Small factories and parts stores move totes and loose cartons between benches by hand, many times a shift. They need a light automatic guided cart that carries the load on its back, follows magnetic tape already laid on the floor, stops at marked stations and runs equally well in both directions, because most aisles are too narrow for turning round. People walk in the same aisles. A fitter must reach the battery, fuses and control gear while the load surface stays in place.

The floors are dry sealed concrete with a friction of 0.6, falling to 0.4 where dusty.

The maker is a small vehicle builder with general fabrication, machining and finishing. Regional suppliers offer castings, mouldings, extrusions, forgings, pressings, springs, printed parts and electronics.

| Need | Target or limit |
|---|---|
| Payload | 50 kg moving; 735 N at rest, spread over the load surface |
| Load | one 400 × 300 mm tote, kept from sliding off |
| Length, width, height | at most 800, 460, 520 mm over everything |
| Empty mass | at most 55 kg; two people lift it |
| Speed | at least 35 m/min, both ways |
| Running time | 12 h loaded on one charge; 24 V system |
| Floor | 3° slopes; 8 mm hollows and humps; starts loaded against a 3 mm edge on clean floor |
| Ground clearance | at least 20 mm on a level floor |
| Guidance | 30 mm magnetic tape, radio cards at stations |
| People | ISO 3691-4; detection to PL d; stops from full speed short of a standing person ahead |
| Power loss | stops, and holds on the slope |
| Surroundings | indoors, IP20 |
| Make cost | at most €3,500 |
| Volume | 150 a year |

## Design

**Grip, full or empty**

I budget 40 kg for the empty cart, but a first sum of the pieces comes to about 46 kg, so I size the drive for 96 kg loaded. A 3° slope then pulls 96 × 9.81 × sin 3° = 49 N. Rolling drag of about 2% adds 19 N, and a gentle 0.3 m/s² start adds 29 N. That is 97 N, or 3 N m at each of two 125 mm wheels.

A single steered drive wheel would need a steering motor and behaves differently in reverse. Two driven wheels at mid-length steer by their speed difference and can spin the cart on the spot. Four swivel castors at the corners carry the payload. If the driven wheels were bolted rigidly beside them, an 8 mm hollow would lift a tyre clear, so each wheel gets a sprung arm.

The spring gives 1.36 × (126 − 70) = 76 N. It acts 216 mm from the pivot, against 130 mm for the axle, so it puts 127 N on the tyre. The module's own weight brings that to 170 N. More spring would give more grip but would lift the empty cart off its castors: 46 kg is 451 N, and the tyres already take 340 N of it.

The arm pivot sits only 40 mm above the floor, so a tyre's pull changes its load by just 40/130 of that pull. Both arms hinge toward the same end, so the two tyres change alike and a hard stop does not slew the cart. In the weaker direction the pair pulls 2 × 0.6 × 170 / (1 + 0.6 × 40/130) = 172 N.

**Two gearmotors in 460 mm**

A 100 W, 24 V brushless motor gives 0.32 N m. Through a 30:1 gearbox at 75% that is 7.2 N m at 100 rpm, against the 3 N m needed, and 39 m/min.

In line with the axle, cheek, flange, motor, brake and cable glands take 150 mm inboard of the wheel's centre, and the outer bearing with its end washer takes 32 mm outboard. Of the 230 mm half-width, 48 mm is left for the reducer and skins, with the motors meeting in the middle. A right-angle gearbox lets the motor stand upright, where there is height to spare, and leaves 88 mm between the gearboxes.

Each wheel turns between two 6002 bearings in a fork, so the gearbox receives torque only. The 15 mm C45 shaft has 12 mm left under its keyway; at the 14 N m peak that is 41 MPa. The fork's cheeks are laser-cut S235, 6 mm thick. Welding pulls them, so they are faced and bored afterwards, down to 5 mm round the axle. The outer bearing has 0.6 mm of float for the remaining width error. The bearing cap and motor flange are machined from 6061, with spigot and bearing seat cut in one set-up. Rubber buffers end the swing at ±4.5°, about 10 mm at the wheel.

A spring-applied brake on each motor holds 0.25 × 30 = 7.5 N m without power; the slope asks 1.5.

**Stopping for people, both ways**

Two safety laser scanners at some €2,000 each would exceed the whole make cost. Soft bumpers alone, with an estimated 26 mm of stroke, protect only at about 0.16 m/s. I use an ultrasonic safety unit with two heads at each end, PL d, wired straight to the safety relay. Ordinary infrared switches help the controller, and pressure-sensitive edges are the last resort.

At a friction of 0.4 the tyres hold 121 N, which is 1.26 m/s² level and 0.75 down the slope. From 0.654 m/s, 0.2 s of reaction takes 131 mm and braking downhill 285 mm. With 134 mm for the bumper's nose and measuring error, 550 mm is needed. I set the field to 900 mm.

**Frame, skin and access**

A load-bearing skin would be lighter, but both sides need large openings and the skin must lift off. So the load runs through a welded frame of 20 × 20 × 1.2 mm tube down to a folded 2.5 mm pan, with the posts standing over the outer edges of the castor plates. If the cross rails took all 735 N, each side rail would carry 184 N at 138 mm from either end. That is 25 N m, on about 430 mm³ at the vent hole in its underside, or 59 MPa in S235.

Drawn or moulded body panels need large tools, which 150 carts a year cannot repay within this cost. Laser-cut, folded and welded 1.2 mm sheet needs none, so the body has flat faces and straight folds. The ends lean back 25.5° above a knee to face the operator with the controls. The small grip pockets are the exception: four a cart is 600 a year, and a plain two-part mould suits them. Four hands then lift about 113 N each.

The tray is 1.5 mm stainless, because cartons would scrape paint off. It measures 536 × 397 mm inside its rim and rests on the frame, 1 mm above the skin. Shims under the skin's feet set that gap. Two stops across the tray, 10 mm high and 420 mm apart, are folded from the same sheet and spot-welded on.

**Power, leads and building order**

I allow 25 W for electronics, 32 W for driving and 3 W for holding the brakes off. Twelve hours take 720 Wh, so I choose a 32 Ah lithium iron phosphate pack of 819 Wh. It charges through a socket on one end and slides out sideways on a folded carrier.

The electrical plate stands lengthwise. Fuses, relay and drivers face one side opening, the controller board the other. Motor leads arch over the motors to follow the arms. Leads from the far end run in a trough under the top frame. Every lead of the skin ends in a keyed plug.

The frame is welded and coated first. Drive modules are lifted in from below and bolted through the deck from above, and castors bolt on underneath; then come bumpers, tape sensors, the wired plate and the battery carrier. The finished skin is lowered over them, then the tray, battery and side covers go on. For a tyre change, the drive module drops out from below.

**Check against the brief**

The model still lacks one change named below, the speed monitor.

- **Payload:** met, at 59 MPa in the side rails for 735 N spread, against a yield of 235 MPa. The tray overhangs the frame by about 35 mm, and its corners must not take point loads.
- **Tote:** met; the rim stands 14.5 mm above the tray floor, and the stops 10 mm.
- **Size:** met, at 707 × 409 × 462 mm, the width taken over the cover screws.
- **Mass:** met by the sum, 46 kg, though over my own budget.
- **Speed:** met, 39 m/min.
- **Running time, 24 V:** met on paper at 88% of the pack. A pack aged below that misses it and must be replaced, and the 60 W is to be tested.
- **Slope and power loss:** met by torque and, on dusty floor, by grip: 97 N to start uphill against 121 N.
- **3 mm edge:** not yet shown on clean floor, because the sum leaves too little to spare. With the load in the middle, the front pair of castors, trailing, carries about 360 N and needs 0.43 × 360 = 155 N, against 172 N. With the tote against the front rim it would need about 185 N, so two low stops across the tray hold the tote within 10 mm of the middle, which needs 155 + 30 × 10 / 68 = 159 N; cartons over 420 mm long do not lie flat. Of the 13 N to spare, the rear castors' drag takes 2% of 285 N, about 6 N. The rest hangs on the 46 kg estimate and an evenly packed tote, so before release the built cart must be weighed, this sum redone and a loaded start against the edge tried. On dusty floor the cart must cross the edge rolling.
- **Hollows and humps:** met for travel, 10 mm. With both wheels on an 8 mm ridge the tyres take 400 N, so the empty cart's castors carry only about 50 N. A hard stop there lifts the rear pair; how far the cart tips, and whether it needs softer braking when empty, is still to be worked out.
- **Clearance:** met, 22.5 mm under the gearboxes. It shrinks when a wheel drops into a hollow.
- **Guidance:** a 165 mm tape sensor at each end and a card reader in the middle; reading is to be tested.
- **People:** missed in curves and just after a halt, for want of a speed monitor; elsewhere the distance is met. If the drivers ignored their stop signal, a contactor delay of 0.6 s would stretch it to 827 mm level and 942 mm downhill, past the field. So the delay is 0.3 s, which gives 942 − 0.3 × 654 = 746 mm; the brakes, with 2 × 7.5 / 0.0625 = 240 N at the tyres, then finish the stop. Nearer than 360 mm the cones miss the cart's outer edges. In curves they miss part of the inner track, so the controller slows the cart there. That can't rest on the controller alone: a PL d speed monitor that reads both wheels must be added to trip the safety relay if the cart does more than creep in curves or over the first 360 mm after a halt. The mounting rail is full, so room for the monitor is still to be found. The creep speed, low enough for the bumpers on a dusty slope, is to be worked out. PL d of the whole chain and ISO 3691-4 are to be tested.
- **IP20:** to be tested; the vents are 3.5 mm wide.
- **Access:** met, after eight screws in each side cover.
- **Cost:** not costed; the parts, speed monitor included, must still be priced against the €3,500. Ultrasonic detection, folded sheet and bought gearmotors serve it.

design.py (build123d, millimetres) builds the pieces and their assembly, and ends with product, the parts list, where each made piece names the folder of its shop programs. Its other words: bodies: what moves as one, the first standing still; joins: how the copies of a body hold; joints: a tree, each at 0 in the pose drawn; holds_by: the pair that keeps a setting, or hand, or load; stops: copies that meet at the end of a range; couples: gears, screws, belts and cables; rolls: how it runs on the floor; springs: their two ends; cables: drawn only; order: each copy with the way it comes from, and how far; show: about six seconds of the product at work; along: threaded on before the wire is fixed; carries: the load of its use; yearly: how many are made in a year; spec: the ratings, loads, sizes and flows of such a product; drives: what moves each axis; tools: tool points with their payload; unit: two parts of one bought reducer or screw. Part 1 of 3:

FILE: design.py
"""Two-way magnetic-tape AGV that carries 50 kg on its back. X is the travel, the control end is at -X."""
import math
from functools import cache

from build123d import *


# Body
BODY_L, BODY_W = 625, 400
SHELL_BOTTOM, KNEE_Z, SHELL_TOP, SLOPE_RUN = 90, 355, 445, 43
SLOPE = math.atan2(SLOPE_RUN, SHELL_TOP - KNEE_Z)
TOP_L = BODY_L - 2 * SLOPE_RUN
SKIN, SHELL_LIP = 1.2, 25  # sheet and top flange of the shell
TRAY_T, SHEET, SEAM = 1.5, 1.2, 0.3  # sheet of the tray and of the inner pieces; gap at a folded corner
EDGE_BREAK = 0.25  # on the cut edges of the large sheets and tray stops that a hand meets, brushed on before folding
FRAME_TOP = SHELL_TOP + 1  # the tray bears on the frame and never on the shell
RIM_H, NOTCH_X, NOTCH_W = 16, -226.5, 29
TRAY_STOP_L, TRAY_STOP_H, TRAY_STOP_FOOT, TRAY_STOP_GAP = 360, 10, 15, 420  # the gap keeps a 400 mm tote within 10 of the middle
COVER_L, COVER_H, COVER_Z, COVER_EDGE = 472, 258, 282.5, 8
COVER_LAP, COVER_T = 20, 1  # of the cover over its opening, and its sheet
COVER_SCREWS = [(i * (COVER_L / 2 - COVER_EDGE), j * (COVER_H / 2 - COVER_EDGE)) for i in (-1, 0, 1) for j in (-1, 0, 1) if i or j]
VENT_L, VENT_W, VENT_PITCH, VENT_COLUMNS, VENT_ROWS, VENT_X = 8, 3.5, 18, 5, 10, 152
GRIP_L, GRIP_H, GRIP_X, GRIP_Z = 100, 27, 215, 117
POCKET_DEPTH, POCKET_WALL, POCKET_COLLAR, POCKET_DRAFT, POCKET_BLEND, POCKET_STUDS = 26, 3, 1.7, 1.5, 0.8, [(-61, 0), (61, 0)]
EAR_T = 3  # of the pieces that hang on weld studs
FOOT_Y, FOOT_L, FOOT_W, FOOT_H, FOOT_T, FOOT_HOLE, FOOT_PITCH = 150, 60, 28, 22, 2, 19, 30
SHIM_W, SHIM_T, SHIMS = 20, 1, 2  # none to four go under each foot, until the shell stands 0.5 to 1.5 clear of the tray

# Controls, on the sloping ends: across from the middle, and up from the knee
SCREEN_AT, SCREEN_SIZE, GLASS_SIZE, BEZEL_T = (-113, 49), (122, 76), (94, 56), 4
SCREEN_CUTOUT, SCREEN_DEPTH = (116, 70), 28
SCREEN_CLAMPS = [(way, y) for way in (-1, 1) for y in (-22, 22)]
CONTROL_UP, STOP_X, CONTROL_PITCH, CONTROL_HOLE = 46, 7, 73, 22.3
START_X, RESET_X = STOP_X + CONTROL_PITCH, STOP_X + 2 * CONTROL_PITCH
SWITCH_X, CHARGE_X, BUZZER_X = START_X, STOP_X - CONTROL_PITCH, STOP_X - 2 * CONTROL_PITCH  # on the far end
LEGEND_W, LEGEND_DROP, LEGEND_T, CARD_SIZE, CARD_DROP = 32, 27, 2, (24, 10), 20.5
MUSHROOM_D, MUSHROOM_H, MUSHROOM_RING, BUTTON_D = 35, 30, 20, 24
CONTROL_DEPTH, STOP_TRAVEL = 36, 3
CONTROL_KEY = (3.2, 24.1)  # IEC 60947-5-1 notch for controls that are turned: width, size over the hole
DOUBLER_SIZE, DOUBLER_T, DOUBLER_HOLE, DOUBLER_UP = (70, 90), 2, 22.5, 4  # takes a slap on a stop button to the folds
SENSOR_Z, SENSOR_PITCH, SENSOR_HOLE, SENSOR_PROUD = 163, 90, 18.5, 7
SENSOR_YS = [k * SENSOR_PITCH for k in range(-2, 3)]
SENSOR_DEPTH = 43
HUB_Z, HUB_PITCH, HUB_DEPTH, HUB_STUDS = 188, 15, 36, [(-23, 40), (23, 40)]  # sensor junction box
SONAR_YS = SENSOR_YS[1::2]  # the second and fourth of each row are the heads of a safety sonar, the others infrared switches
INFRARED_YS = SENSOR_YS[::2]
SONAR_AT, SONAR_SIZE, SONAR_EAR, SONAR_STUDS = (-105, 300), (125, 80, 40), 16, [(-76, 28), (76, 28)]  # its evaluation unit, inside the end wall
SONAR_PLUG_D, SONAR_PLUG_L, SONAR_OUTLET = 10, 18, -4  # M8 plugs; that of the safety outputs is in the end face, so far below the middle
SONAR_PORTS = {"thermometer": -45, "near head": -15, "far head": 15, "hub": 45}  # along its underside
PROTECTIVE_FIELD, WARNING_FIELD = 900, 1800  # from the heads
BUMPER_Z, BUMPER_L, BUMPER_H, BUMPER_DEPTH = 42, 392, 25, 43
TRACK_L, TRACK_H, TRACK_DEPTH, TRACK_BASE, TRACK_WALL, TRACK_MOUTH = 380, 20, 9, 2, 1.6, 12  # bumper rail
BUMPER_SCREWS, BUMPER_LEAD, LEAD_HOLE = (-160, 0, 160), -88, 8.5

# Chassis and frame
CLEARANCE, PAN_T, PAN_L, PAN_W = 25, 2.5, 621, 396
CASTOR_Y, CASTOR_H, CASTOR_D, CASTOR_W, TRAIL = 130, 95, 75, 24, 24  # the castors stand under the posts
UNDER_Z = CASTOR_H
DECK_Z = UNDER_Z + PAN_T  # the shell laps over the pan's bends
TUBE, TUBE_WALL, TUBE_R, POST_X, POST_Y, CROSS_X = 20, 1.2, 2.4, 225, 155, 77
RAIL_Z = FRAME_TOP - TUBE / 2
POST_L = FRAME_TOP - TUBE - DECK_Z
END_RAIL_L, SIDE_RAIL_L, CROSS_RAIL_L = 2 * POST_Y + TUBE, 2 * POST_X - TUBE, 2 * POST_Y - TUBE
LUG_L, LUG_HOLE, STUD_HOLE, VENT_HOLE = 48, 12, 8, 4  # a stud may stand 0.75 off its place
CASTOR_PLATE, CASTOR_PLATE_T, CASTOR_PITCH, WELD_NUT_HOLE = 62, 3, 48, 8
CASTOR_BOLTS = [(i * CASTOR_PITCH / 2, j * CASTOR_PITCH / 2) for i in (-1, 1) for j in (-1, 1)]
GROMMET_HOLE, GROMMET_BORE = 16, 7  # the hole passes a four-way plug
CLEAR = {3: 3.4, 4: 4.5, 5: 5.5, 6: 6.6, 8: 9}  # clearance holes
CLINCH = {4: (5.4, 7.9, 2), 5: (6.4, 8.7, 2), 6: (8.7, 11, 4)}  # clinch nuts: hole, body, height

# Drive module, about the middle of its wheel. The arm's pivot lies toward -X; on the shaft, +Y is outboard
TRACK, WHEEL_D, TREAD_W, WHEEL_HUB_W = 320, 125, 30, 32
AXLE_Z = WHEEL_D / 2
ARM_L, PIVOT_Z = 130, 40  # long and low: a tyre's pull changes its load by only 40 / 130 of that pull
PIVOT_DROP = AXLE_Z - PIVOT_Z
SWING = math.radians(4.5)  # 10 mm up and down at the wheel
PLATE_T, FORK_GAP, CHEEK_T, FACED_L = 5, 38, 6, 84  # round the axle the welded cheeks are faced down to PLATE_T
CHEEK_IN, CHEEK_OUT, FORK_OUT = (FORK_GAP / 2 + t for t in (0, PLATE_T, CHEEK_T))
CHEEK_R, CHEEK_FLAT, EYE_R, WAIST_X, TAIL_XS, TAIL_ZS = 33, 20, 14, -62, (56, 106), (-9, 13)
SHAFT_D, COLLAR_D, BEARING_D, BEARING_W = 15, 19, 32, 9  # bearing 6002
SHAFT_IN, SHAFT_OUT = -94, CHEEK_IN + BEARING_W - 0.8  # ends short, so that the end washer clamps the stack
KEY_W, KEY_L, KEYWAY_DEPTH, KEY_YS = 5, 25, 3, (0, -62)  # DIN 6885 A
WASHER_D, WASHER_T, WASHER_SINK, END_THREAD = 20, 4, 11.2, 14
SLEEVE_BORE, SLEEVE_L = SHAFT_D + 0.1, CHEEK_IN - WHEEL_HUB_W / 2
SPIGOT_D, LIP_D, FIT, LEAD_IN = 40, 28, 0.03, 0.5
CAP_D, CAP_T, CAP_BOSS, CAP_FLOAT, CAP_PCD = 64, 5, 2, 0.6, 51  # the float takes up the width of the welded fork
FRAME_SIZE, FLANGE_T, FLANGE_R, GEARBOX_PCD, SINK_D = 80, 12, 6, 94, 10.5  # 80 mm gearbox face
GEARBOX_Y = -CHEEK_OUT - FLANGE_T - FRAME_SIZE / 2
GEARBOX_FLANGE_T, MOTOR_Z, MOTOR_L, RATIO = 8, 50, 72, 30
BRAKE_L, DISC_D, DISC_T, DISC_Z = 32, 44, 3, 4  # on the motor's end
GLAND_H, GLANDS = 10, {"hall": -22, "phases": 0, "brake": 22}
PIN_D, PIN_HEAD_D, PIN_HEAD_T, PIN_L, PIN_NECK_R, CLIP_GROOVE = 12, 16, 3, 56, 0.5, (9, 1.15, 50.8)  # groove for DIN 6799: bottom, width, from the head
BUSH_D, BUSH_L, BUSH_FLANGE = 16, 12, (20, 1.5)
BLOCK_L, BLOCK_W, BLOCK_UNDER, BLOCK_TOP = 44, 34.5, 14, UNDER_Z - PIVOT_Z
BLOCK_BOLTS, BLOCK_DOWELS, BLOCK_THREAD = [(x, y) for x in (-14, 14) for y in (-10, 10)], (-14, 14), 16
DOWEL_D, DOWEL_HOLE, DOWEL_L, DOWEL_DEPTH, DOWEL_LEAD = 4, 3.98, 10, 7, 0.4
DIAMOND_D, DIAMOND_LAND, DIAMOND_ANGLE = 3.95, 1, 30  # head of a block's second pin: it takes up 0.1 of error in the holes' distance, either way
TIE_X, TIE_H, TAB_W, TAB_PLAY = -85, 24, 14, 0.2
SPRING_X, SEAT_Z, SEAT_L, SEAT_POCKET, ROD_SLOT = 86, 0, 36, (27, 1.5), (16, 10)
# 1.36 N/mm, 76 N as fitted. With the module's own weight each tyre bears 170 N (132 in a 10 mm hollow); the empty cart keeps 100 N on its castors
SPRING_D, SPRING_WIRE, SPRING_COILS, SPRING_FREE, SPRING_FITTED = 26, 2.2, 13, 126, 70
SPRING_Z = SEAT_Z + PLATE_T - SEAT_POCKET[1]
BUFFER_D, BUFFER_T, ROD_D, ROD_L, ROD_BORE = 16, 4, 8, 150, 7.6  # the buffers grip the rod
BUFFER_REACH = (ARM_L + SPRING_X + BUFFER_D / 2) * math.tan(SWING)
BUMP_Z = round((SPRING_Z + PIVOT_DROP) / math.cos(SWING) - PIVOT_DROP + BUFFER_REACH, 1)
DROOP_Z = round((SEAT_Z + PIVOT_DROP) / math.cos(SWING) - PIVOT_DROP - BUFFER_REACH, 1)
GUIDE_D, GUIDE_L, GUIDE_FLANGE, GUIDE_THREAD = 19.5, 28, (27, 4), 14  # the flange is a hexagon for a spanner
BRACKET_W, BRACKET_H, BRACKET_WEB, BRACKET_FOOT, BRACKET_NOSE = 40, 70, 30, 50, 14  # from the rod
BRACKET_BOLTS = [(54, y) for y in (-10, 10)]
BRACKET_TOP = DECK_Z - AXLE_Z + BRACKET_H
WHEEL_WELL, GEARBOX_WELL, SPRING_WELL = (126, 128), (112, 38), 34  # openings in the deck: length and inner edge, diameter
HOOD_T, HOOD_H, HOOD_YS, HOOD_FOOT, HOOD_FOOT_END, MOTOR_SLOT = 1.5, 44, (35, 193), 21, 125, (100, 84)
HOOD_SCREWS = [(way * (WHEEL_WELL[0] / 2 + 12), 108) for way in (-1, 1)]

# Battery, about the middle of its underside; it slides out toward -Y, over the sill of the side opening
BATTERY_X, BATTERY_Z, BATTERY_SIZE = 138, 177, (131, 220, 165)
BATTERY_EAR, BATTERY_SCREWS = (96, 26, 2), [(x, -124) for x in (-36, 36)]
BATTERY_PIN_D, BATTERY_PIN_L, BATTERY_PINS = 8, 12, [(x, 12) for x in (-53, 53)]  # in the far face
HANDLE_W, HANDLE_OUT, HANDLE_D, HANDLE_Z = 110, 42, 12, 115
INLET_AT, INLET_H, BATTERY_PLUG = (-20, -75), 8, (20, 44, 22)
BEAD_D, BEAD_L, BEAD_PROUD = 2, 16, 0.4  # the plug snaps into its shroud
POLES, POLE_D = {"minus": -15, "plus": -5, "charge": 5, "data": 15}, 6  # across the plug
CRADLE_T, CRADLE_LIP, CRADLE_NEAR, CRADLE_WINDOW, STOP_TAB = 1.5, 16, -142, (84, 170), (21, 25)
LEG_W, LEG_FOOT, LEG_RELIEF = 76, 24, 4.5
CRADLE_L, CRADLE_FAR = BATTERY_SIZE[0] + 4 * CRADLE_T, BATTERY_SIZE[1] / 2 + 2 * CRADLE_T
CRADLE_SCREWS = [(x, y) for x in (-18, 18) for y in (CRADLE_NEAR + 15, CRADLE_FAR - 15)]

# Guidance
GUIDE_X, GUIDE_BRACKET_T, GUIDE_FLANGE_W, GUIDE_BOLT, GUIDE_BOLT_Y = 272, 2, 28, 17, 55
MAGNETIC_SIZE, MAGNETIC_EARS, MAGNETIC_EAR_T, MAGNETIC_GLAND = (165, 25, 30), [(-72, 19), (72, 19)], 4, 20
LEAD_X = GUIDE_X + MAGNETIC_SIZE[2] / 2
DECK_GROMMETS = [(0, 0), *[(way * LEAD_X, y) for way in (-1, 1) for y in (0, way * BUMPER_LEAD)]]
READER_Z, READER_SIZE, READER_SCREWS, SPACER_D = 30, (76, 50, 18), (-27, 27), 14
SPACER_L = UNDER_Z - READER_Z - READER_SIZE[2]

# Electrical plate: along the cart, height above the floor. It stands lengthwise, so that each face looks at a side opening and both end bays are open
PANEL_Y, PANEL_XS, PANEL_TOP, PANEL_LIP, PANEL_FOOT = 15, (-238, 62), 418, 13, 22
ARCH_XS, ARCH_Z = (-205, 35), 146  # between its feet
HANGER_Z, HANGER_L, HANGER_SLOT = 404, 34, 10  # the slots take up the height of the welded frame
HANGERS, PANEL_FEET = [(x, HANGER_Z) for x in (-POST_X, -CROSS_X)], [(x, PANEL_Y - 12) for x in (-227, 48)]
DIN_X, DIN_Z, DIN_L, DIN_SCREWS, MODULE_H = -72, 350, 260, (-115, 115), 80  # rail EN 60715 35 x 7.5
INNER, NEAR, FAR = 12, 22, 36  # the rows of terminals, from the plate
MODULES = {  # middle, width, top and bottom terminals
    "main fuse": (37, 18, {"battery": (37, FAR)}, {"out": (37, NEAR)}),
    "coupler": (14, 28, {"switch out": (6, 20), "switch in": (14, 29), "charge": (22, 38)}, {"fuse": (5, FAR), "plus": (14, NEAR), "battery": (23, FAR)}),
    "fuse": (-9, 18, {"out": (-9, NEAR)}, {"in": (-9, FAR)}),
    "plus": (-32, 28, {"drive": (-30, FAR)}, {"coupler": (-24, NEAR), "logic": (-34, FAR)}),
    "contactor": (-64, 36, {"in": (-62, FAR), "coil": (-74, INNER)}, {"right": (-58, FAR), "left": (-72, FAR)}),
    "minus": (-96, 28, {"battery": (-90, FAR), "logic": (-104, FAR)}, {"right": (-90, FAR), "left": (-102, FAR)}),
    "converter": (-128, 36, {"minus": (-130, FAR), "plus": (-118, NEAR)}, {"out": (-118, NEAR)}),
    "safety": (-168.5, 45, {"coil": (-153, INNER), "rear stop": (-156, FAR), "rear edge": (-170, FAR), "reset": (-184, FAR), "front stop": (-184, NEAR), "rear sonar": (-170, NEAR)},
               {"right": (-154, FAR), "left": (-168, FAR), "front edge": (-184, FAR), "board": (-176, NEAR), "front sonar": (-185, NEAR)}),
}
END_STOPS = (50, -195)
BOARD_X, BOARD_Z, BOARD_SIZE, BOARD_CORNER, BOARD_T, STANDOFF_L = -155, 220, (150, 100), 2, 1.6, 10  # on the back, away from the drivers
BOARD_HOLES = [(x, y) for x in (-70, 70) for y in (-45, 45)] + [(0, 31), (0, -31)]
XH_PITCH, PLUG_H = 2.5, 11  # JST XH
VH_PITCH, VH_SIZE, VH_LATCH, VH_PLUG_H = 3.96, (7.86, 6.8), (5.46, 1.7), 16.5  # JST VH, for the supply alone
VH_HOLE, VH_ROW = 1.7, 1.4  # the holes for its posts, and how far they lie off its middle
XH_NAMES = {2: "Two-way socket", 3: "Three-way socket", 4: "Four-way socket", 5: "Five-way socket", 7: "Seven-way socket"}
SOCKETS = {  # ways, place on the board, turn. Plugs that fit each other's sockets carry supply, ground and signals on the same pins
    "supply": (2, -59, 42, 0), "battery": (4, -44, 42, 0), "start": (3, -27, 42, 0), "front hub": (7, 0, 42, 0), "screen": (4, 30, 42, 0), "safety": (5, 54, 42, 0),
    "front guide": (4, -52, -42, 0), "rear hub": (7, -22, -42, 0), "buzzer": (2, 3, -42, 0), "rear guide": (4, 18, -42, 0), "reader": (4, 44, -42, 0),
    "right driver": (4, -68, 8, 90), "left driver": (4, 68, 8, 90),
}
SOCKET_PIECES = {name: "Supply socket" if name == "supply" else XH_NAMES[ways] for name, (ways, *_) in SOCKETS.items()}
WINDOW_AT, WINDOW_SIZE, WINDOW_R = (-95, 291), (210, 28), 10  # passes leads with their plugs
TRIM_T, TRIM_LAP, GUARD_L = 1.5, 4, 76  # edge trim
DRIVER_XS, DRIVER_Z, DRIVER_SIZE, DRIVER_BASE, DRIVER_SCREWS = (-115, -188), 213, (60, 100, 26), 3, (-55, 55)
DRIVER_PORT_H = 34
DRIVER_PORTS = {"minus": (-12, 40), "plus": (12, 40), "bus": (-12, 14), "enable": (12, 14), "hall": (-12, -12), "brake": (12, -12), "phases": (0, -38)}
TROUGH_XS, TROUGH_W, TROUGH_H, TROUGH_FLANGE, TROUGH_SCREW_Y, TAPPING_PILOT = (69, 129), 84, 20, 20, 54, 3.3  # keeps the leads off the battery
LANE_Z, LANES = 413, {"rear edge": -36, "rear stop": -30, "charge": -23, "switch in": -14, "switch out": -5, "rear guide": 23, "buzzer": 29, "rear hub": 35}
CLIP_ZS, CLIP_XS = (170, 280), (-65, -115)  # loom clips on the rear post and on the deck

# Places. Each pair is one end or side and the other, turned half round.
# The far side, and the sensors, stop button and bumper of the far end, repeat the near ones
DOWN, OUT, IN = Rot(180, 0, 0), Rot(-90, 0, 0), Rot(90, 0, 0)
HALVES = (Location(), Rot(0, 0, 180))
DRIVES = [h * Pos(0, TRACK / 2, AXLE_Z) for h in HALVES]
ARMS = [Pos(d.position) * HALVES[1] for d in DRIVES]  # a right and a left module of the same pieces: both arms hinge toward +X, so they load their tyres alike
PIVOTS = [a * Pos(-ARM_L, 0, -PIVOT_DROP) for a in ARMS]
RODS = [a * Pos(SPRING_X, 0, 0) for a in ARMS]
HOODS = [h * Pos(0, 0, DECK_Z) for h in HALVES]
SIDES = [h * Pos(0, -BODY_W / 2, 0) * IN for h in HALVES]
FACING = Plane((0, 0, 0), (0, -1, 0), (-1, 0, 0)).location
LEANING = Plane((0, 0, KNEE_Z), (0, -1, 0), (-math.cos(SLOPE), 0, math.sin(SLOPE))).location
WALLS = [h * Pos(-BODY_L / 2, 0, 0) * FACING for h in HALVES]
SLOPES = [h * Pos(-BODY_L / 2, 0, 0) * LEANING for h in HALVES]
BUMPERS = [h * Pos(-PAN_L / 2, 0, BUMPER_Z) * FACING for h in HALVES]
GUIDES = [h * Pos(-GUIDE_X, 0, CLEARANCE) * FACING for h in HALVES]
HUBS = [w * Pos(0, HUB_Z, -SKIN) * Rot(0, 180, 0) for w in WALLS]
SONARS = [w * Pos(0, 0, -SKIN) * Rot(0, 180, 0) * Pos(*SONAR_AT) for w in WALLS]
POCKETS = [s * Pos(x, GRIP_Z, -SKIN) * Rot(0, 180, 0) for s in SIDES for x in (-GRIP_X, GRIP_X)]
FEET = [h * Pos(-BODY_L / 2 + SKIN, y, DECK_Z + SHIMS * SHIM_T) for h in HALVES for y in (-FOOT_Y, FOOT_Y)]
CASTORS = [Pos(x, y, CASTOR_H) for x in (-POST_X, POST_X) for y in (-CASTOR_Y, CASTOR_Y)]
POSTS = [(x, y) for x in (-POST_X, POST_X) for y in (-POST_Y, POST_Y)]
LUGS = [Pos(i * (CROSS_X + TUBE / 2), j * (POST_Y - TUBE / 2), FRAME_TOP - PAN_T) * Rot(0, 0, turn) for i, j, turn in ((-1, -1, 90), (1, -1, 0), (-1, 1, 180), (1, 1, 270))]
TRAY_STUDS = [tuple((lug * Pos(LUG_HOLE, LUG_HOLE)).position)[:2] for lug in LUGS]
PANEL = Pos(0, PANEL_Y, 0) * IN
BOARD = PANEL * Pos(BOARD_X, BOARD_Z, -STANDOFF_L) * Rot(0, 180, 0)
DRIVERS = [PANEL * Pos(x, DRIVER_Z, 0) for x in DRIVER_XS]
SCREEN = SLOPES[0] * Pos(*SCREEN_AT)
LEGENDS = [SLOPES[0] * Pos(x, CONTROL_UP) for x in (STOP_X, START_X, RESET_X)] + [SLOPES[1] * Pos(x, CONTROL_UP) for x in (STOP_X, SWITCH_X)]
STOPS, BUTTONS, SWITCH = [LEGENDS[0], LEGENDS[3]], LEGENDS[1:3], LEGENDS[4]
CHARGE, BUZZER = (SLOPES[1] * Pos(x, CONTROL_UP) for x in (CHARGE_X, BUZZER_X))
SENSORS = [w * Pos(y, SENSOR_Z) for w in WALLS for y in SENSOR_YS]
CLAMPS = [SCREEN * Pos(0, y) * Rot(0, 0, 90 - 90 * way) * Pos(SCREEN_CUTOUT[0] / 2, 0, 0) for way, y in SCREEN_CLAMPS]
NUT_SEATS = [p * Pos(0, 0, -SKIN - (DOUBLER_T if p in STOPS else 0)) for p in (*LEGENDS[:4], CHARGE, BUZZER)]
GUARDS = [Pos(x, 0, FRAME_TOP - TUBE - TROUGH_H) * h for x, h in zip(TROUGH_XS[::-1], HALVES)]
CRADLE = Pos(BATTERY_X, 0, BATTERY_Z)
INLET = CRADLE * Pos(*INLET_AT, BATTERY_SIZE[2])


def corners(pcd):
    """Four places on a circle, at 45 degrees."""
    return [(i * pcd / math.sqrt(8), j * pcd / math.sqrt(8)) for i in (-1, 1) for j in (-1, 1)]


def rod(d, z0, z1, mode=Mode.ADD):
    with Locations((0, 0, (z0 + z1) / 2)):
        Cylinder(d / 2, abs(z1 - z0), mode=mode)


def bore(d, z0, z1):
    rod(d, z0, z1, Mode.SUBTRACT)


def block(x, y, z, mode=Mode.ADD):
    """A box; each size is (from, to), or a width about the middle."""
    spans = [s if isinstance(s, tuple) else (-s / 2, s / 2) for s in (x, y, z)]
    with Locations(tuple((a + b) / 2 for a, b in spans)):
        Box(*(abs(b - a) for a, b in spans), mode=mode)


def holes(d, places, z0, z1):
    with Locations(*places):
        bore(d, z0, z1)


def circles(part, d, z):
    """The round edges of that diameter at that height."""
    return [e for e in part.edges().filter_by(GeomType.CIRCLE) if abs(2 * e.radius - d) < 1e-3 and abs(e.center().Z - z) < 1e-3]


def break_edges(edges, size):
    """A size of 0 leaves the sheet as the laser cuts it."""
    if size:
        chamfer(edges, size)


def outline(*points, plane=Plane.XZ):
    with BuildSketch(plane) as sketch:
        Polygon(*points, align=None)
    return sketch.sketch


def rounded(length, width, r, z=0):
    with BuildSketch(Plane.XY.offset(z)) as sketch:
        RectangleRounded(length, width, r)
    return sketch.sketch


def hexagon(flats, z=0):
    with BuildSketch(Plane.XY.offset(z)) as sketch:
        RegularPolygon(flats / 2, 6, major_radius=False)
    return sketch.sketch


def folded(line, t, plane):
    """Section of a sheet that lies to the left of the line, bent to an inner radius of its thickness."""
    near = [Vector(*p) for p in line]
    lefts = [Vector(0, 0, 1).cross(b - a).normalized() for a, b in zip(near, near[1:])]
    mitres = [lefts[0], *((a + b) / (1 + a.dot(b)) for a, b in zip(lefts, lefts[1:])), lefts[-1]]
    far = [p + m * t for p, m in zip(near, mitres)]
    with BuildSketch(plane) as sketch:
        Polygon(*near, *reversed(far), align=None)
        for p, q, a, b in zip(near[1:], far[1:], lefts, lefts[1:]):
            outer, inner = (p, q) if a.cross(b).Z > 0 else (q, p)
            fillet(sketch.vertices().sort_by_distance(outer)[0], 2 * t)
            fillet(sketch.vertices().sort_by_distance(inner)[0], t)
    return sketch.sketch


def channel(width, height, t, plane):
    """A U with its outside on the plane's X axis; a negative height opens it downward."""
    half = math.copysign(width / 2, height)
    return folded([(-half, height), (-half, 0), (half, 0), (half, height)], t, plane)


def pan(length, width, height, t):
    """A sheet with four walls folded up (or down), whose long walls lap the short ones."""
    wall = (math.copysign(2 * t, height), height)
    extrude(channel(width, height, t, Plane.YZ), length / 2 - 2 * t, both=True)
    extrude(channel(length, height, t, Plane.XZ), width / 2 - 2 * t, both=True)
    for way in (-1, 1):
        block(length, (way * (width / 2 - t), way * width / 2), wall)
        block((way * (length / 2 - t), way * length / 2), width - 2 * (t + SEAM), wall)


def pan_edges(part, top):
    """The rims of a pan's walls (top: -1 if they point up, 0 if down) and their upright ends."""
    uprights = part.edges().filter_by(Axis.Z).group_by(Axis.X)
    return part.edges().group_by(Axis.Z)[top] + uprights[0] + uprights[-1]


def tube(length):
    extrude(rounded(TUBE, TUBE, TUBE_R), length / 2, both=True)
    extrude(rounded(TUBE - 2 * TUBE_WALL, TUBE - 2 * TUBE_WALL, TUBE_R - TUBE_WALL), length / 2, both=True, mode=Mode.SUBTRACT)


# ---------------------------------------------------------------- Chassis

def deck_places(places, points):
    """Where the points of each place lie on the deck."""
    return [tuple(round(v, 3) for v in (place * Pos(x, y)).position)[:2] for place in places for x, y in points]


PIVOT_BOLTS = deck_places(PIVOTS, BLOCK_BOLTS)
ROUND_PINS, DIAMOND_PINS = (deck_places(PIVOTS, [(x, 0)]) for x in BLOCK_DOWELS)
PIVOT_DOWELS = sorted(ROUND_PINS + DIAMOND_PINS)
SPRING_BOLTS = deck_places(RODS, BRACKET_BOLTS)
HOOD_BOLTS = deck_places(HOODS, HOOD_SCREWS)
SHELL_BOLTS = [tuple((f * Pos(FOOT_HOLE, y, 0)).position)[:2] for f in FEET for y in (-FOOT_PITCH / 2, FOOT_PITCH / 2)]
GUIDE_BOLTS = [(way * (GUIDE_X - GUIDE_BOLT), y) for way in (-1, 1) for y in (-GUIDE_BOLT_Y, GUIDE_BOLT_Y)]
BATTERY_BOLTS = deck_places([CRADLE], CRADLE_SCREWS)


@cache
def make_chassis_pan(edge_break=EDGE_BREAK):
    with BuildPart() as part:
        pan(PAN_L, PAN_W, CLEARANCE - DECK_Z, PAN_T)
        with Locations(*HALVES):  # the wheel wells run right through the bend
            block(WHEEL_WELL[0], (WHEEL_WELL[1], PAN_W), (-2 * PAN_T - 1, 0), Mode.SUBTRACT)
            block(GEARBOX_WELL[0], (GEARBOX_WELL[1], WHEEL_WELL[1]), (-PAN_T, 0), Mode.SUBTRACT)
        fillet([e for e in part.edges().filter_by(Axis.Z) if abs(e.center().Y) < TRACK / 2 and abs(e.center().X) < POST_X], PAN_T)
        holes(SPRING_WELL, deck_places(RODS, [(0, 0)]), -PAN_T, 0)
        holes(WELD_NUT_HOLE, deck_places(CASTORS, CASTOR_BOLTS), -PAN_T, 0)
        holes(CLEAR[6], PIVOT_BOLTS, -PAN_T, 0)
        holes(DOWEL_D, PIVOT_DOWELS, -PAN_T, 0)
        holes(CLINCH[6][0], SPRING_BOLTS, -PAN_T, 0)
        holes(CLINCH[5][0], GUIDE_BOLTS + BATTERY_BOLTS + PANEL_FEET + HOOD_BOLTS, -PAN_T, 0)
        holes(CLEAR[6], SHELL_BOLTS, -PAN_T, 0)  # M5, with room between two weldments
        holes(CLEAR[5], POSTS, -PAN_T, 0)  # these vent the posts
        holes(CLEAR[4], [(x, 0) for x in READER_SCREWS], -PAN_T, 0)
        holes(GROMMET_HOLE, DECK_GROMMETS, -PAN_T, 0)
        with Locations(*[Pos(0, 0, -DECK_Z) * b for b in BUMPERS]):
            holes(CLINCH[5][0], [(x, 0) for x in BUMPER_SCREWS], -PAN_T, 0)
            holes(LEAD_HOLE, [(BUMPER_LEAD, 0)], -PAN_T, 0)
        break_edges(pan_edges(part, 0), edge_break)
    return part.part


@cache
def make_wheel_hood():
    """Shuts the tyre and the gearbox off from the electrics; the motor rises through its slot, and the shell closes its outer end."""
    half, top, (inner, outer) = WHEEL_WELL[0] / 2, HOOD_H - HOOD_T, HOOD_YS
    toe, start = half + HOOD_FOOT, inner + 2 * HOOD_T
    with BuildPart() as part:
        extrude(folded([(-toe, 0), (-half, 0), (-half, top), (half, top), (half, 0), (toe, 0)], HOOD_T, Plane.XZ.offset(-start)), outer - start, dir=(0, 1, 0))
        extrude(folded([(inner + HOOD_T, SEAM), (inner + HOOD_T, top), (start + HOOD_T, top)], HOOD_T, Plane.YZ), half - 2 * HOOD_T, both=True)
        block(2 * toe, (HOOD_FOOT_END, outer), (0, 2 * HOOD_T), Mode.SUBTRACT)
        with BuildSketch(Plane.XY.offset(top)):
            with Locations((0, TRACK / 2 + GEARBOX_Y)):
                SlotOverall(*MOTOR_SLOT)
        extrude(amount=HOOD_T, mode=Mode.SUBTRACT)
        holes(CLEAR[5], HOOD_SCREWS, 0, HOOD_T)
    return part.part


@cache
def make_post():
    with BuildPart() as part:
        tube(POST_L)
    return part.part


@cache
def make_end_rail():
    with BuildPart() as part:
        tube(END_RAIL_L)
    return part.part


@cache
def make_side_rail():
    with BuildPart() as part:
        tube(SIDE_RAIL_L)
        with Locations(IN):
            bore(VENT_HOLE, 0, TUBE / 2)
    return part.part


@cache
def make_tray_lug():
    with BuildPart() as part:
        extrude(outline((0, 0), (LUG_L, 0), (LUG_L, 8), (8, LUG_L), (0, LUG_L), plane=Plane.XY), PAN_T)
        holes(STUD_HOLE, [(LUG_HOLE, LUG_HOLE)], 0, PAN_T)
    return part.part


@cache
def make_plate_hanger():
    """Welded under a rail; its nut is on the origin."""
    top = FRAME_TOP - TUBE - HANGER_Z
    with BuildPart() as part:
        block(TUBE - 2 * TUBE_R, (top - HANGER_L, top), (0, PAN_T))
        fillet(part.edges().filter_by(Axis.Z).group_by(Axis.Y)[0], PAN_T)
        bore(CLINCH[5][0], 0, PAN_T)
    return part.part


@cache
def make_cross_rail():
    with BuildPart() as part:
        tube(CROSS_RAIL_L)
        with Locations(*[Pos(0, 0, z) * IN for z in (-TROUGH_SCREW_Y, TROUGH_SCREW_Y)]):
            bore(TAPPING_PILOT, 0, TUBE / 2)
    return part.part


# ---------------------------------------------------------------- Shell and tray

@cache
def make_shell_side(edge_break=EDGE_BREAK):
    """Drawn as it is seen from outside, with the outer face on Z = 0."""
    neck = SHELL_TOP - 2 * SKIN
    lip_l, neck_l = TOP_L / 2 - 2, TOP_L / 2 + 2 * SKIN * math.tan(SLOPE)
    half = [(BODY_L / 2, SHELL_BOTTOM), (BODY_L / 2, KNEE_Z), (neck_l, neck)]
    with BuildPart() as part:
        extrude(outline(*half, *[(-x, y) for x, y in reversed(half)], plane=Plane.XY), SKIN, dir=(0, 0, -1))
        extrude(folded([(KNEE_Z, 0), (SHELL_TOP, 0), (SHELL_TOP, SHELL_LIP)], SKIN, Plane((0, 0, 0), (0, 1, 0), (-1, 0, 0))), lip_l, both=True)
        for way in (-1, 1):
            mitre = outline((way * lip_l, -2 * SKIN), (way * lip_l, -SHELL_LIP), (way * (lip_l - SHELL_LIP + 2 * SKIN), -SHELL_LIP), plane=Plane.XZ.offset(-SHELL_TOP))
            extrude(mitre, SKIN, dir=(0, -1, 0), mode=Mode.SUBTRACT)
        with BuildSketch():
            with Locations((0, COVER_Z)):
                RectangleRounded(COVER_L - 2 * COVER_LAP, COVER_H - 2 * COVER_LAP, 10)
                with Locations(*COVER_SCREWS):
                    Circle(CLINCH[5][0] / 2)
            with Locations((-GRIP_X, GRIP_Z), (GRIP_X, GRIP_Z)):
                SlotOverall(GRIP_L, GRIP_H)
        extrude(amount=-SKIN, mode=Mode.SUBTRACT)
        skins = part.faces().sort_by(SortBy.AREA)[-2:]
        rim = [e for f in skins for e in f.outer_wire().edges() if e.center().Y < neck - SKIN]
        opening = [e for f in skins for e in f.inner_wires().sort_by(SortBy.LENGTH)[-1].edges()]
        break_edges(rim + opening, edge_break)
    return part.part


def key_notch(z0, z1):
    block(CONTROL_KEY[0], (0, CONTROL_KEY[1] - CONTROL_HOLE / 2), (z0, z1), Mode.SUBTRACT)


def shell_end(part, controls, keyed, edge_break):
    """Wall, slope and mitred top flange, with the outer face on X = 0."""
    half = BODY_W / 2 - SKIN
    root, tip = SLOPE_RUN + 2 * SKIN * math.tan(math.pi / 4 - SLOPE / 2), SLOPE_RUN + SHELL_LIP
    extrude(folded([(tip, SHELL_TOP), (SLOPE_RUN, SHELL_TOP), (0, KNEE_Z), (0, SHELL_BOTTOM)], SKIN, Plane.XZ), half, both=True)
    for way in (-1, 1):
        mitre = outline((root, way * half), (root, way * (half - 2)), (tip, way * (half - 2 - tip + root)), (tip, way * half), plane=Plane.XY.offset(SHELL_TOP))
        extrude(mitre, SKIN, dir=(0, 0, -1), mode=Mode.SUBTRACT)
    with Locations(FACING):
        holes(SENSOR_HOLE, [(y, SENSOR_Z) for y in SENSOR_YS], -SKIN, 0)
    with Locations(LEANING):
        holes(CONTROL_HOLE, [(x, CONTROL_UP) for x in controls], -SKIN, 0)
        with Locations(*[(x, CONTROL_UP) for x in keyed]):
            key_notch(-SKIN, 0)
    break_edges(part.edges().filter_by(Axis.Y).group_by(Axis.Z)[0], edge_break)


@cache
def make_shell_front(edge_break=EDGE_BREAK):
    with BuildPart() as part:
        shell_end(part, (STOP_X, START_X, RESET_X), [STOP_X], edge_break)
        with Locations(LEANING * Pos(*SCREEN_AT)):
            block(*SCREEN_CUTOUT, (-SKIN, 0), Mode.SUBTRACT)
    return part.part


@cache
def make_shell_rear(edge_break=EDGE_BREAK):
    with BuildPart() as part:
        shell_end(part, (BUZZER_X, STOP_X, SWITCH_X, CHARGE_X), [STOP_X, SWITCH_X], edge_break)
    return part.part


@cache
def make_stop_doubler():
    with BuildPart() as part:
        extrude(Pos(0, DOUBLER_UP) * rounded(*DOUBLER_SIZE, 5), DOUBLER_T)
        bore(DOUBLER_HOLE, 0, DOUBLER_T)
    return part.part


@cache
def make_shell_foot():
    with BuildPart() as part:
        extrude(folded([(0, FOOT_H), (0, 0), (FOOT_W, 0)], FOOT_T, Plane.XZ), FOOT_L / 2, both=True)
        holes(CLINCH[5][0], [(FOOT_HOLE, -FOOT_PITCH / 2), (FOOT_HOLE, FOOT_PITCH / 2)], 0, FOOT_T)
    return part.part


@cache
def make_foot_shim():
    """Slides under a foot from inside, round the slackened screws."""
    with BuildPart() as part:
        with BuildSketch():
            RectangleRounded(SHIM_W, FOOT_L, 2)
            with GridLocations(0, FOOT_PITCH, 1, 2):
                SlotCenterPoint((-SHIM_W / 2, 0), (0, 0), CLEAR[6], mode=Mode.SUBTRACT)
        extrude(amount=SHIM_T)
    return part.part


@cache
def make_side_cover(edge_break=EDGE_BREAK):
    with BuildPart() as part:
        with BuildSketch():
            RectangleRounded(COVER_L, COVER_H, 4)
            with Locations(*COVER_SCREWS):
                Circle(CLEAR[5] / 2, mode=Mode.SUBTRACT)
            with Locations((-VENT_X, 0), (VENT_X, 0)), GridLocations(VENT_PITCH, VENT_PITCH, VENT_COLUMNS, VENT_ROWS):
                SlotOverall(VENT_L, VENT_W, mode=Mode.SUBTRACT)
        extrude(amount=COVER_T)
        inner, outer = part.faces().filter_by(Axis.Z).sort_by(Axis.Z)
        break_edges(inner.outer_wire().edges() + outer.edges(), edge_break)
    return part.part


@cache
def make_tray(edge_break=EDGE_BREAK):
    with BuildPart() as part:
        pan(TOP_L, BODY_W, RIM_H, TRAY_T)
        extrude(Pos(NOTCH_X, -BODY_W / 2) * rounded(NOTCH_W, 8 * TRAY_T, 1.9 * TRAY_T), RIM_H, mode=Mode.SUBTRACT)
        fillet([e for e in part.edges().filter_by(Axis.Y).group_by(Axis.Z)[-1] if abs(e.center().X - NOTCH_X) < NOTCH_W], TRAY_T)
        notch = [e for e in part.edges().filter_by_position(Axis.X, NOTCH_X - NOTCH_W, NOTCH_X + NOTCH_W) if not math.isclose(e.length, TRAY_T)]
        break_edges(pan_edges(part, -1) + notch, edge_break)
    return part.part


@cache
def make_tray_stop(edge_break=EDGE_BREAK):
    """The tote meets its upright on X = 0; the foot points away from the tote."""
    with BuildPart() as part:
        extrude(folded([(0, TRAY_STOP_H), (0, 0), (TRAY_STOP_FOOT, 0)], TRAY_T, Plane.XZ), TRAY_STOP_L / 2, both=True)
        break_edges(part.edges().group_by(Axis.Z)[-1], edge_break)
    return part.part


def obround(height, z=0):
    """An outline at an even distance from a hand slot."""
    with BuildSketch(Plane.XY.offset(z)) as sketch:
        SlotCenterToCenter(GRIP_L - GRIP_H, height)
    return sketch.sketch


@cache
def make_grip_pocket():
    """A moulded cup that closes a hand slot from inside."""
    slope = math.tan(math.radians(POCKET_DRAFT))
    mouth = GRIP_H - 2 * POCKET_COLLAR
    with BuildPart() as part:
        extrude(obround(GRIP_H + 10), EAR_T)
        with BuildSketch():
            SlotCenterToCenter(2 * POCKET_STUDS[1][0], 16)
        extrude(amount=EAR_T)
        extrude(obround(GRIP_H - 0.4), -SKIN)
        loft([obround(mouth + 2 * POCKET_WALL - 2 * z * slope, z) for z in (EAR_T, POCKET_DEPTH + POCKET_WALL)])
        loft([obround(mouth - 2 * z * slope, z) for z in (-SKIN, POCKET_DEPTH)], mode=Mode.SUBTRACT)
        root = [e for e in part.edges().filter_by_position(Axis.Z, EAR_T, EAR_T) if abs(e.center().X) < GRIP_L / 2 + POCKET_WALL and abs(e.center().Y) < GRIP_H / 2 + POCKET_WALL]
        fillet(part.edges().group_by(Axis.Z)[-1], POCKET_WALL + POCKET_BLEND)
        fillet(part.edges().filter_by_position(Axis.Z, POCKET_DEPTH - 0.1, POCKET_DEPTH + 0.1), POCKET_BLEND)
        fillet(root, POCKET_BLEND)
        holes(STUD_HOLE, POCKET_STUDS, 0, EAR_T)
    return part.part


def track_section():
    """The bumper rail's C, as (up, out)."""
    h, m = TRACK_H / 2, TRACK_MOUTH / 2
    half = [(h, 0), (h, TRACK_DEPTH), (m, TRACK_DEPTH), (m, TRACK_DEPTH - TRACK_WALL), (h - TRACK_WALL, TRACK_DEPTH - TRACK_WALL), (h - TRACK_WALL, TRACK_BASE)]
    return half + [(-u, v) for u, v in reversed(half)]


@cache
def make_bumper_rail():
    with BuildPart() as part:
        extrude(outline(*track_section(), plane=Plane.YZ), TRACK_L / 2, both=True)
        holes(CLEAR[5], [(x, 0) for x in BUMPER_SCREWS], 0, TRACK_BASE)
        holes(LEAD_HOLE, [(BUMPER_LEAD, 0)], 0, TRACK_BASE)
    return part.part


# ---------------------------------------------------------------- Drive module

@cache
def make_arm_cheek():
    """Its inner face is Z = 0. The seat for the cap or the motor flange is faced with the bores, after welding."""
    nose, eye_top, eye_under = -ARM_L - EYE_R, EYE_R - PIVOT_DROP, -EYE_R - PIVOT_DROP
    (root, tip), (under, top) = TAIL_XS, TAIL_ZS
    with BuildPart() as part:
        with BuildSketch() as sketch:
            Polygon((nose, eye_under), (CHEEK_FLAT, eye_under), (root, under), (tip, under), (tip, top), (root, top),
                    (CHEEK_FLAT, CHEEK_R), (-CHEEK_FLAT, CHEEK_R), (WAIST_X, eye_top), (nose, eye_top), align=None)
            fillet(sketch.vertices().filter_by_position(Axis.X, nose, tip - 1), EYE_R - 2)
            fillet(sketch.vertices().group_by(Axis.X)[-1], PLATE_T)
            with Locations((TIE_X, -PIVOT_DROP)):
                Rectangle(PLATE_T + TAB_PLAY, TAB_W + TAB_PLAY, mode=Mode.SUBTRACT)
            with Locations((SPRING_X, SEAT_Z + PLATE_T / 2)):
                Rectangle(TAB_W + TAB_PLAY, PLATE_T + TAB_PLAY, mode=Mode.SUBTRACT)
        extrude(amount=CHEEK_T)
        block(FACED_L, WHEEL_D, (PLATE_T, CHEEK_T), Mode.SUBTRACT)
        bore(SPIGOT_D, 0, PLATE_T)
        holes(PIN_D, [(-ARM_L, -PIVOT_DROP)], 0, CHEEK_T)
        chamfer([e for d, t in ((SPIGOT_D, PLATE_T), (PIN_D, CHEEK_T)) for z in (0, t) for e in circles(part, d, z)], LEAD_IN)
        holes(5, corners(CAP_PCD), 0, PLATE_T)  # M5
    return part.part


@cache
def make_mirrored_cheek():
    with BuildPart() as part:
        mirror(make_arm_cheek(), about=Plane.XY)
    return part.part


def tabbed(length):
    """A plate between the cheeks, with a tab for each."""
    block(length, FORK_GAP, (0, PLATE_T))
    block(TAB_W, FORK_GAP + 2 * (CHEEK_T - 1), (0, PLATE_T))


@cache
def make_arm_tie():
    with BuildPart() as part:
        tabbed(TIE_H)
    return part.part


@cache
def make_spring_seat():
    with BuildPart() as part:
        tabbed(SEAT_L)
        with BuildSketch():
            with Locations((1, 0)):  # the rod wanders outward as the arm swings
                SlotOverall(*ROD_SLOT)
        extrude(amount=PLATE_T, mode=Mode.SUBTRACT)
        bore(SEAT_POCKET[0], PLATE_T - SEAT_POCKET[1], PLATE_T)
    return part.part


def bearing_housing(part, back, play=0):
    """The spigot that enters a cheek, with the 32 H7 seat and its lip."""
    rod(SPIGOT_D - FIT, 0, PLATE_T)
    bore(BEARING_D, PLATE_T - BEARING_W - play, PLATE_T)
    bore(LIP_D, back, PLATE_T)
    chamfer(circles(part, SPIGOT_D - FIT, PLATE_T) + circles(part, BEARING_D, PLATE_T) + circles(part, LIP_D, back), LEAD_IN)


@cache
def make_bearing_cap():
    with BuildPart() as part:
        rod(CAP_D, -CAP_T, 0)
        rod(SPIGOT_D, -CAP_T - CAP_BOSS, -CAP_T)
        chamfer(circles(part, CAP_D, 0) + circles(part, CAP_D, -CAP_T) + circles(part, SPIGOT_D, -CAP_T - CAP_BOSS), LEAD_IN)
        bearing_housing(part, -CAP_T - CAP_BOSS, CAP_FLOAT)
        holes(CLEAR[5], corners(CAP_PCD), -CAP_T, 0)
    return part.part


@cache
def make_motor_flange():
    with BuildPart() as part:
        extrude(rounded(FRAME_SIZE, FRAME_SIZE, FLANGE_R), -FLANGE_T)
        bearing_housing(part, -FLANGE_T)
        holes(CLEAR[5], corners(CAP_PCD), -FLANGE_T, 0)
        holes(SINK_D, corners(CAP_PCD), -FLANGE_T, -CAP_T)
        holes(6, corners(GEARBOX_PCD), -FLANGE_T, 0)  # M6
    return part.part


def blind(d, drill, depth, drilled):
    """A tapped or reamed hole down from Z = 0, in a drilled one with its point."""
    core = drill / 2
    return outline((0, 0), (d / 2, 0), (d / 2, -depth), (core, -depth), (core, -drilled), (0, -drilled - core * math.tan(math.radians(31))))

@cache
def make_wheel_shaft():
    seat = -CHEEK_IN - BEARING_W
    with BuildPart() as part:
        rod(SHAFT_D, seat, SHAFT_OUT)  # 15 k6
        rod(SHAFT_D - FIT, SHAFT_IN, seat)
        rod(COLLAR_D, -CHEEK_IN, -WHEEL_HUB_W / 2)
        chamfer(circles(part, SHAFT_D, SHAFT_OUT) + circles(part, SHAFT_D - FIT, SHAFT_IN), LEAD_IN)
        with BuildSketch(Plane((SHAFT_D / 2, 0, 0), (0, 0, 1), (1, 0, 0))):
            with Locations(*[(y, 0) for y in KEY_YS]):
                SlotOverall(KEY_L, KEY_W)
        extrude(amount=-KEYWAY_DEPTH, mode=Mode.SUBTRACT)
        revolve(Pos(0, 0, SHAFT_OUT) * blind(5, 4.2, END_THREAD, END_THREAD + 3), mode=Mode.SUBTRACT)
    return part.part


@cache
def make_wheel_sleeve():
    with BuildPart() as part:
        rod(COLLAR_D, 0, SLEEVE_L)
        bore(SLEEVE_BORE, 0, SLEEVE_L)
    return part.part


@cache
def make_end_washer():
    with BuildPart() as part:
        rod(WASHER_D, -WASHER_T, 0)
        chamfer(circles(part, WASHER_D, 0), LEAD_IN)
        CounterSinkHole(CLEAR[5] / 2, WASHER_SINK / 2, counter_sink_angle=90)  # ISO 10642 M5
    return part.part


@cache
def make_pivot_block():
    """The bush bore runs along Z; +Y is up against the deck."""
    with BuildPart() as part:
        block(BLOCK_L, (-BLOCK_UNDER, BLOCK_TOP), BLOCK_W)
        fillet(part.edges().filter_by(Axis.Z).group_by(Axis.Y)[0], BLOCK_UNDER)
        bore(BUSH_D, -BLOCK_W / 2, BLOCK_W / 2)
        chamfer(circles(part, BUSH_D, -BLOCK_W / 2) + circles(part, BUSH_D, BLOCK_W / 2), LEAD_IN)
        for x, z in BLOCK_BOLTS:
            revolve(Pos(x, BLOCK_TOP, z) * OUT * blind(6, 5, BLOCK_THREAD, BLOCK_THREAD + 3), Axis((x, 0, z), (0, 1, 0)), mode=Mode.SUBTRACT)
        for x in BLOCK_DOWELS:
            revolve(Pos(x, BLOCK_TOP, 0) * OUT * blind(DOWEL_HOLE, 3.8, DOWEL_DEPTH, DOWEL_DEPTH + 1), Axis((x, 0, 0), (0, 1, 0)), mode=Mode.SUBTRACT)
    return part.part


@cache
def make_pivot_pin():
    bottom, width, start = CLIP_GROOVE
    with BuildPart() as part:
        rod(PIN_HEAD_D, 0, PIN_HEAD_T)
        rod(PIN_D - FIT, -start, 0)
        rod(bottom, -start - width, -start)
        rod(PIN_D - FIT, -PIN_L, -start - width)
        fillet(circles(part, PIN_D - FIT, 0), PIN_NECK_R)
        chamfer(circles(part, PIN_HEAD_D, PIN_HEAD_T) + circles(part, PIN_D - FIT, -PIN_L), LEAD_IN)
    return part.part


@cache
def make_spring_bracket():
    """The rod hangs on X = 0; the foot stands on Z = 0."""
    line = [(-BRACKET_NOSE, BRACKET_H - PLATE_T), (BRACKET_WEB, BRACKET_H - PLATE_T), (BRACKET_WEB, 0), (BRACKET_WEB + BRACKET_FOOT, 0)]
    with BuildPart() as part:
        extrude(folded(line, PLATE_T, Plane.XZ), BRACKET_W / 2, both=True)
        bore(CLEAR[8], BRACKET_H - PLATE_T, BRACKET_H)
        holes(CLEAR[6], BRACKET_BOLTS, 0, PLATE_T)
    return part.part


@cache
def make_spring_guide():
    """Screws along the rod to set the preload, 8 mm either way, while the stops stay put; the spring bears on Z = 0."""
    flats, flange_t = GUIDE_FLANGE
    with BuildPart() as part:
        extrude(hexagon(flats), flange_t)
        rod(GUIDE_D, -GUIDE_L, 0)
        chamfer(circles(part, GUIDE_D, -GUIDE_L), LEAD_IN)
        bore(ROD_D, -GUIDE_L, flange_t)  # M8
        bore(CLEAR[8], -GUIDE_L, flange_t - GUIDE_THREAD)
    return part.part


@cache
def make_spring():
    """The room that the fitted coil takes"""
    with BuildPart() as part:
        rod(SPRING_D, 0, SPRING_FITTED)
        bore(SPRING_D - 2 * SPRING_WIRE, 0, SPRING_FITTED)
    return part.part


@cache
def make_buffer():
    with BuildPart() as part:
        rod(BUFFER_D, 0, BUFFER_T)
        bore(ROD_BORE, 0, BUFFER_T)
    return part.part


# ---------------------------------------------------------------- Carriers of the electrics

@cache
def make_battery_tray():
    """A slide on two legs, level with the sill; the pack lies on Z = 0, and its pins enter the two tabs at the far end."""
    t, deck = CRADLE_T, DECK_Z - BATTERY_Z
    near, far = CRADLE_NEAR, CRADLE_FAR
    legs = [(far - LEG_FOOT, deck), (far, deck), (far, 0), (near, 0), (near, deck), (near + LEG_FOOT, deck)]
    with BuildPart() as part:
        extrude(Pos(0, near + 2 * t, -t) * channel(CRADLE_L, CRADLE_LIP, t, Plane.XZ), far - near - 4 * t, dir=(0, 1, 0))
        extrude(folded(legs, t, Plane.YZ), LEG_W / 2, both=True)
        for x, _ in BATTERY_PINS:
            extrude(folded([(far - 3 * t, -t), (far, -t), (far, STOP_TAB[1])], t, Plane.YZ.offset(x)), STOP_TAB[0] / 2, both=True)
        with Locations(IN):
            holes(CLEAR[BATTERY_PIN_D], BATTERY_PINS, -far, t - far)
        with BuildSketch():
            RectangleRounded(*CRADLE_WINDOW, 12)
            with Locations(*[(way * (LEG_W + LEG_RELIEF) / 2, y) for way in (-1, 1) for y in (near + 2 * t, far - 2 * t)]):
                SlotCenterToCenter(2 * t, LEG_RELIEF, rotation=90)
        extrude(amount=-t, mode=Mode.SUBTRACT)
        holes(CLINCH[6][0], BATTERY_SCREWS, -t, 0)
        holes(CLEAR[5], CRADLE_SCREWS, deck, deck + t)
        holes(12, CRADLE_SCREWS, -t, 0)  # for the driver
    return part.part


DRIVER_BOLTS = [(x, DRIVER_Z + z) for x in DRIVER_XS for z in DRIVER_SCREWS]
DIN_BOLTS = [(DIN_X + x, DIN_Z) for x in DIN_SCREWS]


@cache
def make_electrical_plate():
    """Its face is Z = 0; Y is the height above the floor."""
    (front, rear), bend = PANEL_XS, 2 * SHEET
    middle, width = (front + rear) / 2, rear - front
    with BuildPart() as part:
        extrude(Pos(middle, DECK_Z + bend, -SHEET) * channel(width, PANEL_LIP, SHEET, Plane.XZ), PANEL_TOP - DECK_Z - bend, dir=(0, 1, 0))
        extrude(folded([(DECK_Z, PANEL_FOOT), (DECK_Z, -SHEET), (ARCH_Z, -SHEET)], SHEET, Plane.YZ.offset(middle)), width / 2 - 2 * bend, both=True)
        extrude(Pos(sum(ARCH_XS) / 2, DECK_Z) * rounded(ARCH_XS[1] - ARCH_XS[0], 2 * (ARCH_Z - DECK_Z), WINDOW_R), PANEL_FOOT, both=True, mode=Mode.SUBTRACT)
        with BuildSketch():
            with Locations(*HANGERS):
                SlotOverall(HANGER_SLOT, CLEAR[6], rotation=90)
            with Locations(WINDOW_AT):
                RectangleRounded(*WINDOW_SIZE, WINDOW_R)
        extrude(amount=-SHEET, mode=Mode.SUBTRACT)
        with Locations(OUT):
            holes(CLEAR[6], [(x, y - PANEL_Y) for x, y in PANEL_FEET], DECK_Z, DECK_Z + SHEET)
        holes(CLINCH[4][0], DRIVER_BOLTS + DIN_BOLTS, -SHEET, 0)
        holes(4.2, [(BOARD_X - x, BOARD_Z + y) for x, y in BOARD_HOLES], -SHEET, 0)  # M3 standoffs
    return part.part


@cache
def make_controller_board():
    with BuildPart() as part:
        extrude(rounded(*BOARD_SIZE, BOARD_CORNER), BOARD_T)
        holes(3.2, BOARD_HOLES, 0, BOARD_T)
        with Locations(SOCKETS["supply"][1:3]):
            holes(VH_HOLE, [(way * VH_PITCH / 2, VH_ROW) for way in (-1, 1)], 0, BOARD_T)
    return part.part


TROUGH_SCREWS = [(CROSS_X, y) for y in (-TROUGH_SCREW_Y, TROUGH_SCREW_Y)]


@cache
def make_cable_trough():
    half, wide = TROUGH_W / 2, TROUGH_W / 2 + TROUGH_FLANGE
    line = [(wide, 0), (half, 0), (half, SHEET - TROUGH_H), (-half, SHEET - TROUGH_H), (-half, 0), (-wide, 0)]
    with BuildPart() as part:
        extrude(folded(line, SHEET, Plane.YZ.offset(TROUGH_XS[0])), TROUGH_XS[1] - TROUGH_XS[0], dir=(1, 0, 0))
        holes(CLEAR[4], TROUGH_SCREWS, -SHEET, 0)
    return part.part


@cache
def make_guide_bracket():
    """The sensor lies on Z = 0, with its underside on Y = 0."""
    top = UNDER_Z - CLEARANCE
    with BuildPart() as part:
        extrude(folded([(top, -GUIDE_FLANGE_W), (top, 0), (5, 0)], GUIDE_BRACKET_T, Plane.YZ), MAGNETIC_SIZE[0] / 2, both=True)
        with BuildSketch():
            with Locations(*[(x, y + 3) for x, y in MAGNETIC_EARS]):
                SlotOverall(16, CLEAR[4], rotation=90)
        extrude(amount=-GUIDE_BRACKET_T, mode=Mode.SUBTRACT)
        with Locations(*[Pos(x, top, -GUIDE_BOLT) * OUT for x in (-GUIDE_BOLT_Y, GUIDE_BOLT_Y)]):
            bore(CLEAR[5], -GUIDE_BRACKET_T, 0)
    return part.part


@cache
def make_reader_spacer():
    with BuildPart() as part:
        rod(SPACER_D, 0, SPACER_L)
        bore(CLEAR[4], 0, SPACER_L)
    return part.part


# ---------------------------------------------------------------- Bought units

@cache
def make_gearbox_case():
    """The output runs along Y; the motor stands on top."""
    face = FRAME_SIZE / 2
    with BuildPart() as part:
        extrude(OUT * rounded(FRAME_SIZE, FRAME_SIZE, FLANGE_R, face), -GEARBOX_FLANGE_T)
        extrude(rounded(FRAME_SIZE, FRAME_SIZE, FLANGE_R, MOTOR_Z), -GEARBOX_FLANGE_T)
        block(52, (-30, face - GEARBOX_FLANGE_T), (0, MOTOR_Z))
        with Locations(OUT):
            rod(72, -36, face)
            rod(36, -40, -36)
            rod(LIP_D - FIT, face, face + 3)
            bore(64, -28, 26)
            bore(22.1, -40, face + 3)
            holes(CLEAR[6], corners(GEARBOX_PCD), face - GEARBOX_FLANGE_T, face)
        bore(14, 20, MOTOR_Z)
    return part.part


def keyed_bore(z0, z1):
    bore(SHAFT_D, z0, z1)
    block((0, SHAFT_D / 2 + 2.3), KEY_W, (z0, z1), Mode.SUBTRACT)


@cache
def make_gearbox_output():
    with BuildPart() as part:
        rod(22, -38, 38)
        rod(60, 7, 15)
        rod(30, -27.8, 25.8)
        keyed_bore(-38, 38)
    return part.part


@cache
def make_motor_housing():
    with BuildPart() as part:
        rod(FRAME_SIZE - 2, 0, MOTOR_L)
        extrude(rounded(FRAME_SIZE, FRAME_SIZE, FLANGE_R), 8)
        with Locations(*corners(GEARBOX_PCD)):
            rod(8.5, 8, 13)
        bore(72, 8, 60)
        bore(10.1, 0, MOTOR_L)
    return part.part


@cache
def make_motor_brake():
    """Springs clamp the disc unless the coil is fed; the lever on top lifts them, to push the cart by hand.
    Cover, coil, armature and lever are drawn as one"""
    with BuildPart() as part:
        rod(FRAME_SIZE - 2, 0, BRAKE_L)
        fillet(circles(part, FRAME_SIZE - 2, BRAKE_L), 4)
        with Locations(*[(0, y) for y in GLANDS.values()]):
            rod(14, BRAKE_L, BRAKE_L + GLAND_H)
        with Locations((22, -12, BRAKE_L)):
            rod(12, 0, 5)
            extrude(Pos(22, 0) * rounded(8, 36, 3.5, BRAKE_L + 5), 4)
        bore(DISC_D + 2, DISC_Z - 0.1, DISC_Z + DISC_T + 0.1)
        bore(16, 0, DISC_Z + 8)
    return part.part


@cache
def make_brake_disc():
    with BuildPart() as part:
        rod(DISC_D, DISC_Z, DISC_Z + DISC_T)
        rod(15, 1, DISC_Z + 6)
        bore(10, 1, DISC_Z + 6)
    return part.part


@cache
def make_motor_stator():
    with BuildPart() as part:
        rod(72, 20, 44)
        rod(64, 12, 52)
        bore(38, 12, 52)
    return part.part


@cache
def make_hall_board():
    with BuildPart() as part:
        rod(56, 58.4, 60)
        with PolarLocations(15, 3):
            block(3, 4, (54, 58.4))
        bore(20, 58.4, 60)
    return part.part


@cache
def make_motor_rotor():
    with BuildPart() as part:
        rod(10, -34, MOTOR_L + DISC_Z + 6)
        rod(37, 18, 50)
        rod(14, 8.2, 18)
        rod(12, -34, -18)  # the pinion, without its teeth
    return part.part


RIM_D = WHEEL_D - 20
